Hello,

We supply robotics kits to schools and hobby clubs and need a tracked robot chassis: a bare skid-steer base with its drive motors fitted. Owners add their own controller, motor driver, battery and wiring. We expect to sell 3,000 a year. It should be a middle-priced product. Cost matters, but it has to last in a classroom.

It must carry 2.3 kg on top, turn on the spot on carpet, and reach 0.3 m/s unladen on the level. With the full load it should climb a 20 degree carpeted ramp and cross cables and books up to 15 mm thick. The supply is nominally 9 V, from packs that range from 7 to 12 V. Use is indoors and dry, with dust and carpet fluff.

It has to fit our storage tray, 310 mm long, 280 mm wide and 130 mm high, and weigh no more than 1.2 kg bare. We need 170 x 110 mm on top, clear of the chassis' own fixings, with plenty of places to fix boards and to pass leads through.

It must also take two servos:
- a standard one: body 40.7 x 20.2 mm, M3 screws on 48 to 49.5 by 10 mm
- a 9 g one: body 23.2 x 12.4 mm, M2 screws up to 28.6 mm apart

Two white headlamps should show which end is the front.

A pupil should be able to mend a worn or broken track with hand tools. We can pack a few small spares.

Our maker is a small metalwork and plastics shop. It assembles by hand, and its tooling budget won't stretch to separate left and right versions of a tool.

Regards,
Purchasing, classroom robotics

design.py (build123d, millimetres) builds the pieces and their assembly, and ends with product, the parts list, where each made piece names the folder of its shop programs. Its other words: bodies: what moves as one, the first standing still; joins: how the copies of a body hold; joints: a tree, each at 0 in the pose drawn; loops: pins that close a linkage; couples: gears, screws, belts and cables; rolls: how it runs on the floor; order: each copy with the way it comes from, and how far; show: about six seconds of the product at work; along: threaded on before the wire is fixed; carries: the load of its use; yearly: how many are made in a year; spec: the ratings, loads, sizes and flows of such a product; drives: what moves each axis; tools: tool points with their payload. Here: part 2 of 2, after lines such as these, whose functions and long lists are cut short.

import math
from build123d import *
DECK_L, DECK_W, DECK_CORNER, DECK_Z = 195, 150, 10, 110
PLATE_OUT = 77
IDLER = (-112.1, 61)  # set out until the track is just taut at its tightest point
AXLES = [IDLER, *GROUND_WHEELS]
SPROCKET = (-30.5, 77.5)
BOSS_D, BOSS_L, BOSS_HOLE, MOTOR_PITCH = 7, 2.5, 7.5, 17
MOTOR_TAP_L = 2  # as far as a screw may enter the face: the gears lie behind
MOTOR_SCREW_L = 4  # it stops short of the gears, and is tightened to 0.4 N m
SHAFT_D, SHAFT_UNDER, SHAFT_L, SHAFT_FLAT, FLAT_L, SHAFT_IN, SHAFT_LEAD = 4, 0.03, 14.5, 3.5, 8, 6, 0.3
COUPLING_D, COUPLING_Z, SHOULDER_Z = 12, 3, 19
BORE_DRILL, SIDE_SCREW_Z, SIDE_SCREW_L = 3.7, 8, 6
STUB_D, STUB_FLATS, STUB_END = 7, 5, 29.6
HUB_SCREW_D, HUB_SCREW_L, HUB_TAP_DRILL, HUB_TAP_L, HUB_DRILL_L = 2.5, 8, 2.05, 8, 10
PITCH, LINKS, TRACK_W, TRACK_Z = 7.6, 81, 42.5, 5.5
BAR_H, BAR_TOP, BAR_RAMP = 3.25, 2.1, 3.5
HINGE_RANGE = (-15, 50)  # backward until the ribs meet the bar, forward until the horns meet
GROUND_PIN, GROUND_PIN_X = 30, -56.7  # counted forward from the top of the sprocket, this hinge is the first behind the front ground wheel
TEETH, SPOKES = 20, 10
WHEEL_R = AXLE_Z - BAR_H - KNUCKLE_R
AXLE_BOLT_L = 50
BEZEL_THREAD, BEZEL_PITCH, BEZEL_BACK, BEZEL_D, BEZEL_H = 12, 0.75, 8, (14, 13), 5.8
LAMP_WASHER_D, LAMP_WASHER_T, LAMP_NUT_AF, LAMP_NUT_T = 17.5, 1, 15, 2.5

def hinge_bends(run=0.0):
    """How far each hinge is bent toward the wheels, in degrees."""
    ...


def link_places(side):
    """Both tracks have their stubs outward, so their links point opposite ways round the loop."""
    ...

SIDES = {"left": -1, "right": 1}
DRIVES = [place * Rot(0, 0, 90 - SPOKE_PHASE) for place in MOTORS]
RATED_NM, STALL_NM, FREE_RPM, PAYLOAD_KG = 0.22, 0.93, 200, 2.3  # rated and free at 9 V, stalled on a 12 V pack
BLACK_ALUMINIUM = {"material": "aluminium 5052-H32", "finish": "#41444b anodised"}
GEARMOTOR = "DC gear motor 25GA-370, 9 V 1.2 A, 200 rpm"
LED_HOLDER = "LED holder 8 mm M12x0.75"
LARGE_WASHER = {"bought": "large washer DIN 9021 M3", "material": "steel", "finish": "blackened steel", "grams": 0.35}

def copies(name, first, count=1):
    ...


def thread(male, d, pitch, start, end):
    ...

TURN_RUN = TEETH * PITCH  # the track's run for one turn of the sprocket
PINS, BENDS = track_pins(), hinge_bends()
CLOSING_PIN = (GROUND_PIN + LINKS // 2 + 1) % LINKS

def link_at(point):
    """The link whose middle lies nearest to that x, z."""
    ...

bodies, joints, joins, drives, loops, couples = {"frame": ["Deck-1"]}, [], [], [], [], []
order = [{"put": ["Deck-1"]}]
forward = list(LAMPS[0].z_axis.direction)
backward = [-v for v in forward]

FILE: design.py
for n, (name, side) in enumerate(SIDES.items(), 1):
    outside, inside = [0, side, 0], [0, -side, 0]
    plate, drive, track = f"{name.title()} plate-1", f"{name} drive", f"{name} track"
    first_wheel, first_link = (n - 1) * len(AXLES) + 1, (n - 1) * LINKS + 1
    link_copies, pin_copies = copies("Track link", first_link, LINKS), copies("Track pin", first_link, LINKS)

    bodies[f"{name} sprocket"] = [f"{piece}-{n}" for piece in ("Motor shaft", "Coupling", "Side screw", "Inner sprocket", "Outer sprocket", "Sprocket washer", "Sprocket screw")]
    joints.append({"name": drive, "type": "hinge", "on": "frame", "moves": f"{name} sprocket", "at": [SPROCKET[0], side * PLATE_OUT, SPROCKET[1]], "axis": [0, -1, 0]})
    drives.append({"joint": drive, "by": [f"Gearmotor-{n}", f"Motor shaft-{n}"], "rated": RATED_NM, "peak": STALL_NM, "speed": FREE_RPM * 6})
    joins += [[f"Lamp plug-{n}", f"Lamp bezel-{n}", "press"], *[[*pair, "press"] for pair in zip(pin_copies, link_copies)]]
    order += [
        {"put": [plate], "from": [0, 0, -1], "travel": 20},
        {"put": copies("Deck screw", 4 * n - 3, 4), "from": [0, 0, 1], "travel": 15},
        {"put": copies("Deck nut", 4 * n - 3, 4), "from": [0, 0, -1], "travel": 10},
        {"put": [f"Lamp washer-{n}"], "from": forward, "travel": 10},
        {"put": [f"Lamp bezel-{n}"], "from": forward, "travel": 15},
        {"put": [f"Lamp nut-{n}"], "from": backward, "travel": 10},
        {"put": [f"LED-{n}"], "from": backward, "travel": 20},
        {"put": [f"Lamp plug-{n}"], "from": backward, "travel": 25},
        {"put": [f"Gearmotor-{n}", f"Motor shaft-{n}"], "from": inside, "travel": 20},
        {"put": copies("Motor screw", 2 * n - 1, 2), "from": outside, "travel": 10},
        {"put": [f"Coupling-{n}"], "from": outside, "travel": 15},
        {"put": [f"Side screw-{n}"], "from": list(DRIVES[n - 1].x_axis.direction), "travel": 10},
        {"put": [f"Inner sprocket-{n}"], "from": outside, "travel": 20},
        {"put": [f"Outer sprocket-{n}"], "from": outside, "travel": 10},
        {"put": [f"Sprocket washer-{n}"], "from": outside, "travel": 20},
        {"put": [f"Sprocket screw-{n}"], "from": outside, "travel": 30}]

    # The track is an endless chain that the sprocket draws round. Its links hinge on each other, both ways from one on the ground run;
    # that one's slide under the wheels measures the track's run, and one turn of the sprocket takes it from the front wheel to the rear.
    link_bodies = [f"{name} link {k + 1}" for k in range(LINKS)]
    bodies.update({body: list(pair) for body, *pair in zip(link_bodies, link_copies, pin_copies)})
    pin_at = [[x, side * (PLATE_OUT + TRACK_Z + TRACK_W / 2), z] for x, z in PINS]
    joints.append({"name": track, "type": "slide", "on": "frame", "moves": link_bodies[GROUND_PIN], "at": pin_at[GROUND_PIN], "axis": [1, 0, 0], "range": [0, TURN_RUN]})
    couples.append({"follows": track, "drive": drive, "ratio": TURN_RUN / 360, "between": [link_copies[0], f"Outer sprocket-{n}"]})
    for step in range(1, LINKS // 2 + 1):
        for way, k in ((1, (GROUND_PIN + step) % LINKS), (-1, (GROUND_PIN + 1 - step) % LINKS)):
            on, moves = (link_bodies[k - 1], link_bodies[k])[::way]
            joints.append({"name": f"{name} hinge {k + 1}", "type": "hinge", "on": on, "moves": moves, "at": pin_at[k], "axis": [0, -way, 0],
                           "range": [round(bend - BENDS[k], 1) for bend in HINGE_RANGE], "limp": True})
    loops.append({"between": [link_bodies[CLOSING_PIN - 1], link_bodies[CLOSING_PIN]], "at": pin_at[CLOSING_PIN], "axis": [0, -1, 0]})

    for k, (x, z) in enumerate(AXLES, first_wheel):
        idler = (x, z) == IDLER
        wheel = f"{name} idler" if idler else f"{name} wheel {k - first_wheel}"
        bodies[wheel] = [f"Wheel drum-{k}", f"Wheel dish-{k}", f"Tyre-{k}"]
        joins += [[f"Wheel dish-{k}", f"Wheel drum-{k}", "glue"], [f"Tyre-{k}", f"Wheel dish-{k}", "overmould"]]
        joints.append({"name": wheel, "type": "hinge", "on": "frame", "moves": wheel, "at": [x, side * PLATE_OUT, z], "axis": [0, -1, 0]})
        if not idler:
            couples.append({"follows": wheel, "drive": track, "between": [f"Tyre-{k}", link_copies[link_at((x, BAR_H))]], "friction": True})
        order += [
            {"group": f"{wheel} disc", "steps": [{"put": [f"Wheel dish-{k}"]}, {"put": [f"Tyre-{k}"], "from": outside, "travel": 10}]},
            {"group": wheel, "steps": [
                {"put": [f"Wheel drum-{k}"]},
                {"put": [f"@{wheel} disc"], "from": outside, "travel": 22},
                {"put": [f"Axle sleeve-{k}"], "from": outside, "travel": 50},
                {"put": [f"Axle washer-{k}"], "from": outside, "travel": 15},
                {"put": [f"Axle bolt-{k}"], "from": outside, "travel": 65},
                {"put": [f"Thrust washer-{k}"], "from": inside, "travel": 20}]},
            {"put": [f"@{wheel}"], "from": outside, "travel": 25}]
        if idler:
            order.append({"put": [f"Idler washer-{n}"], "from": inside, "travel": 20})
        order.append({"put": [f"Axle nut-{k}"], "from": inside, "travel": 20})

    # The links are pinned flat in a jig as an open strip. That is wrapped round with the idler slid back, and closed with one pin on the free upper run.
    places = link_places(side)
    first, *others = [(CLOSING_PIN + k) % LINKS for k in range(LINKS)][::-side]
    strip = [{"put": [link_copies[first]]}]
    for k in others:
        strip += [{"put": [link_copies[k]], "from": [round(v, 4) for v in places[k].z_axis.direction], "travel": 12},
                  {"put": [pin_copies[k]], "from": outside, "travel": 45}]
    order += [{"group": f"{name} strip", "steps": strip}, {"put": [f"@{name} strip"], "in_place": "wound"}, {"put": [pin_copies[first]], "from": outside, "travel": 45}]


def driving(run):
    move, bends = {"roll": round(run, 2)}, hinge_bends(run)
    for name in SIDES:
        move[f"{name} drive"], move[f"{name} idler"] = round(360 * run / TURN_RUN, 2), round(math.degrees(run / WHEEL_R), 2)
        move.update({f"{name} hinge {k + 1}": round(bends[k] - BENDS[k], 3) for k in range(LINKS) if k != CLOSING_PIN})
    return {"move": move, "seconds": 0.035, "steady": True}


STAGES = [driving(k * PITCH / 4) for k in range(4 * TEETH + 1)]

# The chassis is unwired: it ends at each motor's two solder tags and each LED's two legs, and the deck's ports take the owner's leads.
#   Motor rail: 7 to 12 V (9 V rated) from two or three lithium cells, through a fuse and a main switch that cuts both drives;
#   one H-bridge channel a motor, 1.2 A rated and limited to 4.5 A, the stall at 9 V. A jammed track stalls its motor,
#   and loads the side plates' ends to under 0.9 of yield even on 12 V without the limit.
#   There is no brake, encoder or sensor.
#   Lamp rail: 20 mA an LED at 3.2 V, each through its own resistor.
product = {
    "name": "Tracked robot chassis",
    "yearly": 3000,
    "pieces": {
        "Deck": {"folder": "deck", **BLACK_ALUMINIUM},
        "Left plate": {"folder": "left_plate", **BLACK_ALUMINIUM},
        "Right plate": {"folder": "right_plate", **BLACK_ALUMINIUM},
        "Coupling": {"folder": "coupling", "material": "aluminium 6061-T6", "finish": "aluminium",
                     "threads": [thread(False, 3, 0.5, (COUPLING_D / 2, 0, SIDE_SCREW_Z), (SHAFT_D / 2, 0, SIDE_SCREW_Z)),
                                 thread(False, HUB_SCREW_D, 0.45, (0, 0, STUB_END), (0, 0, STUB_END - HUB_TAP_L))]},
        "Inner sprocket": {"folder": "inner_sprocket", "material": "ABS", "finish": "#757d8d plastic"},
        "Outer sprocket": {"folder": "outer_sprocket", "material": "ABS", "finish": "#757d8d plastic"},
        "Wheel dish": {"folder": "wheel_dish", "material": "ABS", "finish": "#858b9e plastic"},
        "Tyre": {"folder": "tyre", "material": "TPE", "finish": "#43464d plastic"},
        "Wheel drum": {"folder": "wheel_drum", "material": "ABS", "finish": "black plastic"},
        "Axle sleeve": {"folder": "axle_sleeve", "material": "brass C260", "finish": "brass"},
        "Track link": {"folder": "track_link", "material": "acetal (POM)", "finish": "#2a2d35 plastic"},
        "Track pin": {"folder": "track_pin", "material": "stainless steel 304", "finish": "stainless steel"},
        "Gearmotor": {"bought": GEARMOTOR, "material": "steel", "finish": "zinc steel", "grams": 88,
                      "threads": [thread(False, 3, 0.5, (way * MOTOR_PITCH / 2, 0, 0), (way * MOTOR_PITCH / 2, 0, -MOTOR_TAP_L)) for way in (1, -1)]},
        "Motor shaft": {"bought": GEARMOTOR, "material": "steel", "finish": "steel", "grams": 2},
        # deck, motor, side and sprocket screws carry a dry locking patch, which keeps liquid threadlocker off the ABS
        "Deck screw": {"bought": "ISO4762 M3x8", "finish": "stainless steel"},
        "Deck nut": {"bought": "ISO4032 M3", "finish": "stainless steel"},
        "Motor screw": {"bought": f"ISO7380 M3x{MOTOR_SCREW_L}", "finish": "stainless steel"},
        "Side screw": {"bought": f"ISO4762 M3x{SIDE_SCREW_L}", "finish": "stainless steel"},
        "Sprocket screw": {"bought": f"ISO4762 M{HUB_SCREW_D}x{HUB_SCREW_L}", "finish": "brass"},
        "Sprocket washer": {"bought": "large washer DIN 9021 M2.5", "material": "brass", "finish": "brass", "grams": 0.3},
        "Thrust washer": LARGE_WASHER,
        "Axle bolt": {"bought": f"ISO4762 M3x{AXLE_BOLT_L}", "finish": "blackened steel"},
        "Axle washer": LARGE_WASHER,
        "Idler washer": LARGE_WASHER,
        "Axle nut": {"bought": "ISO10511 M3", "finish": "stainless steel"},
        "Lamp bezel": {"bought": f"{LED_HOLDER}, bezel", "material": "brass", "finish": "chrome", "grams": 7,
                       "threads": [thread(True, BEZEL_THREAD, BEZEL_PITCH, (0, 0, 0), (0, 0, -BEZEL_BACK))]},
        "Lamp washer": {"bought": f"{LED_HOLDER}, washer", "material": "PA6", "finish": "white plastic", "grams": 0.15},
        "Lamp nut": {"bought": f"{LED_HOLDER}, nut", "material": "PA6", "finish": "#e8e4d4 plastic", "grams": 0.25,
                     "threads": [thread(False, BEZEL_THREAD, BEZEL_PITCH, (0, 0, 0), (0, 0, LAMP_NUT_T))]},
        "Lamp plug": {"bought": f"{LED_HOLDER}, plug", "material": "PA6", "finish": "white plastic", "grams": 0.3},
        "LED": {"bought": "white LED 8 mm 3.2 V 20 mA", "material": "epoxy", "finish": "clear", "grams": 0.7},
    },
    "bodies": bodies,
    "joins": joins,
    "joints": joints,
    "loops": loops,
    "couples": couples,
    "rolls": {"along": [-1, 0, 0], "wheels": []},  # it runs on its tracks, whose ground runs stand still on the floor; no wheel touches it
    "drives": drives,
    "tools": [{"on": "Deck-1", "at": [0, 0, DECK_Z], "payload_kg": PAYLOAD_KG}],
    "carries": [{"on": ["Deck-1"], "newtons": round(PAYLOAD_KG * 9.81)}],
    "order": order,
    "show": [{"light": True, "seconds": 0.4}, *STAGES[1:], *STAGES[-2::-1]],
    "spec": {"size": [275, 251, 113], "grams": 1050, "volts": 9,
             "loads": [{"joint": drive["joint"], "newton_metres": STALL_NM} for drive in drives]},
}
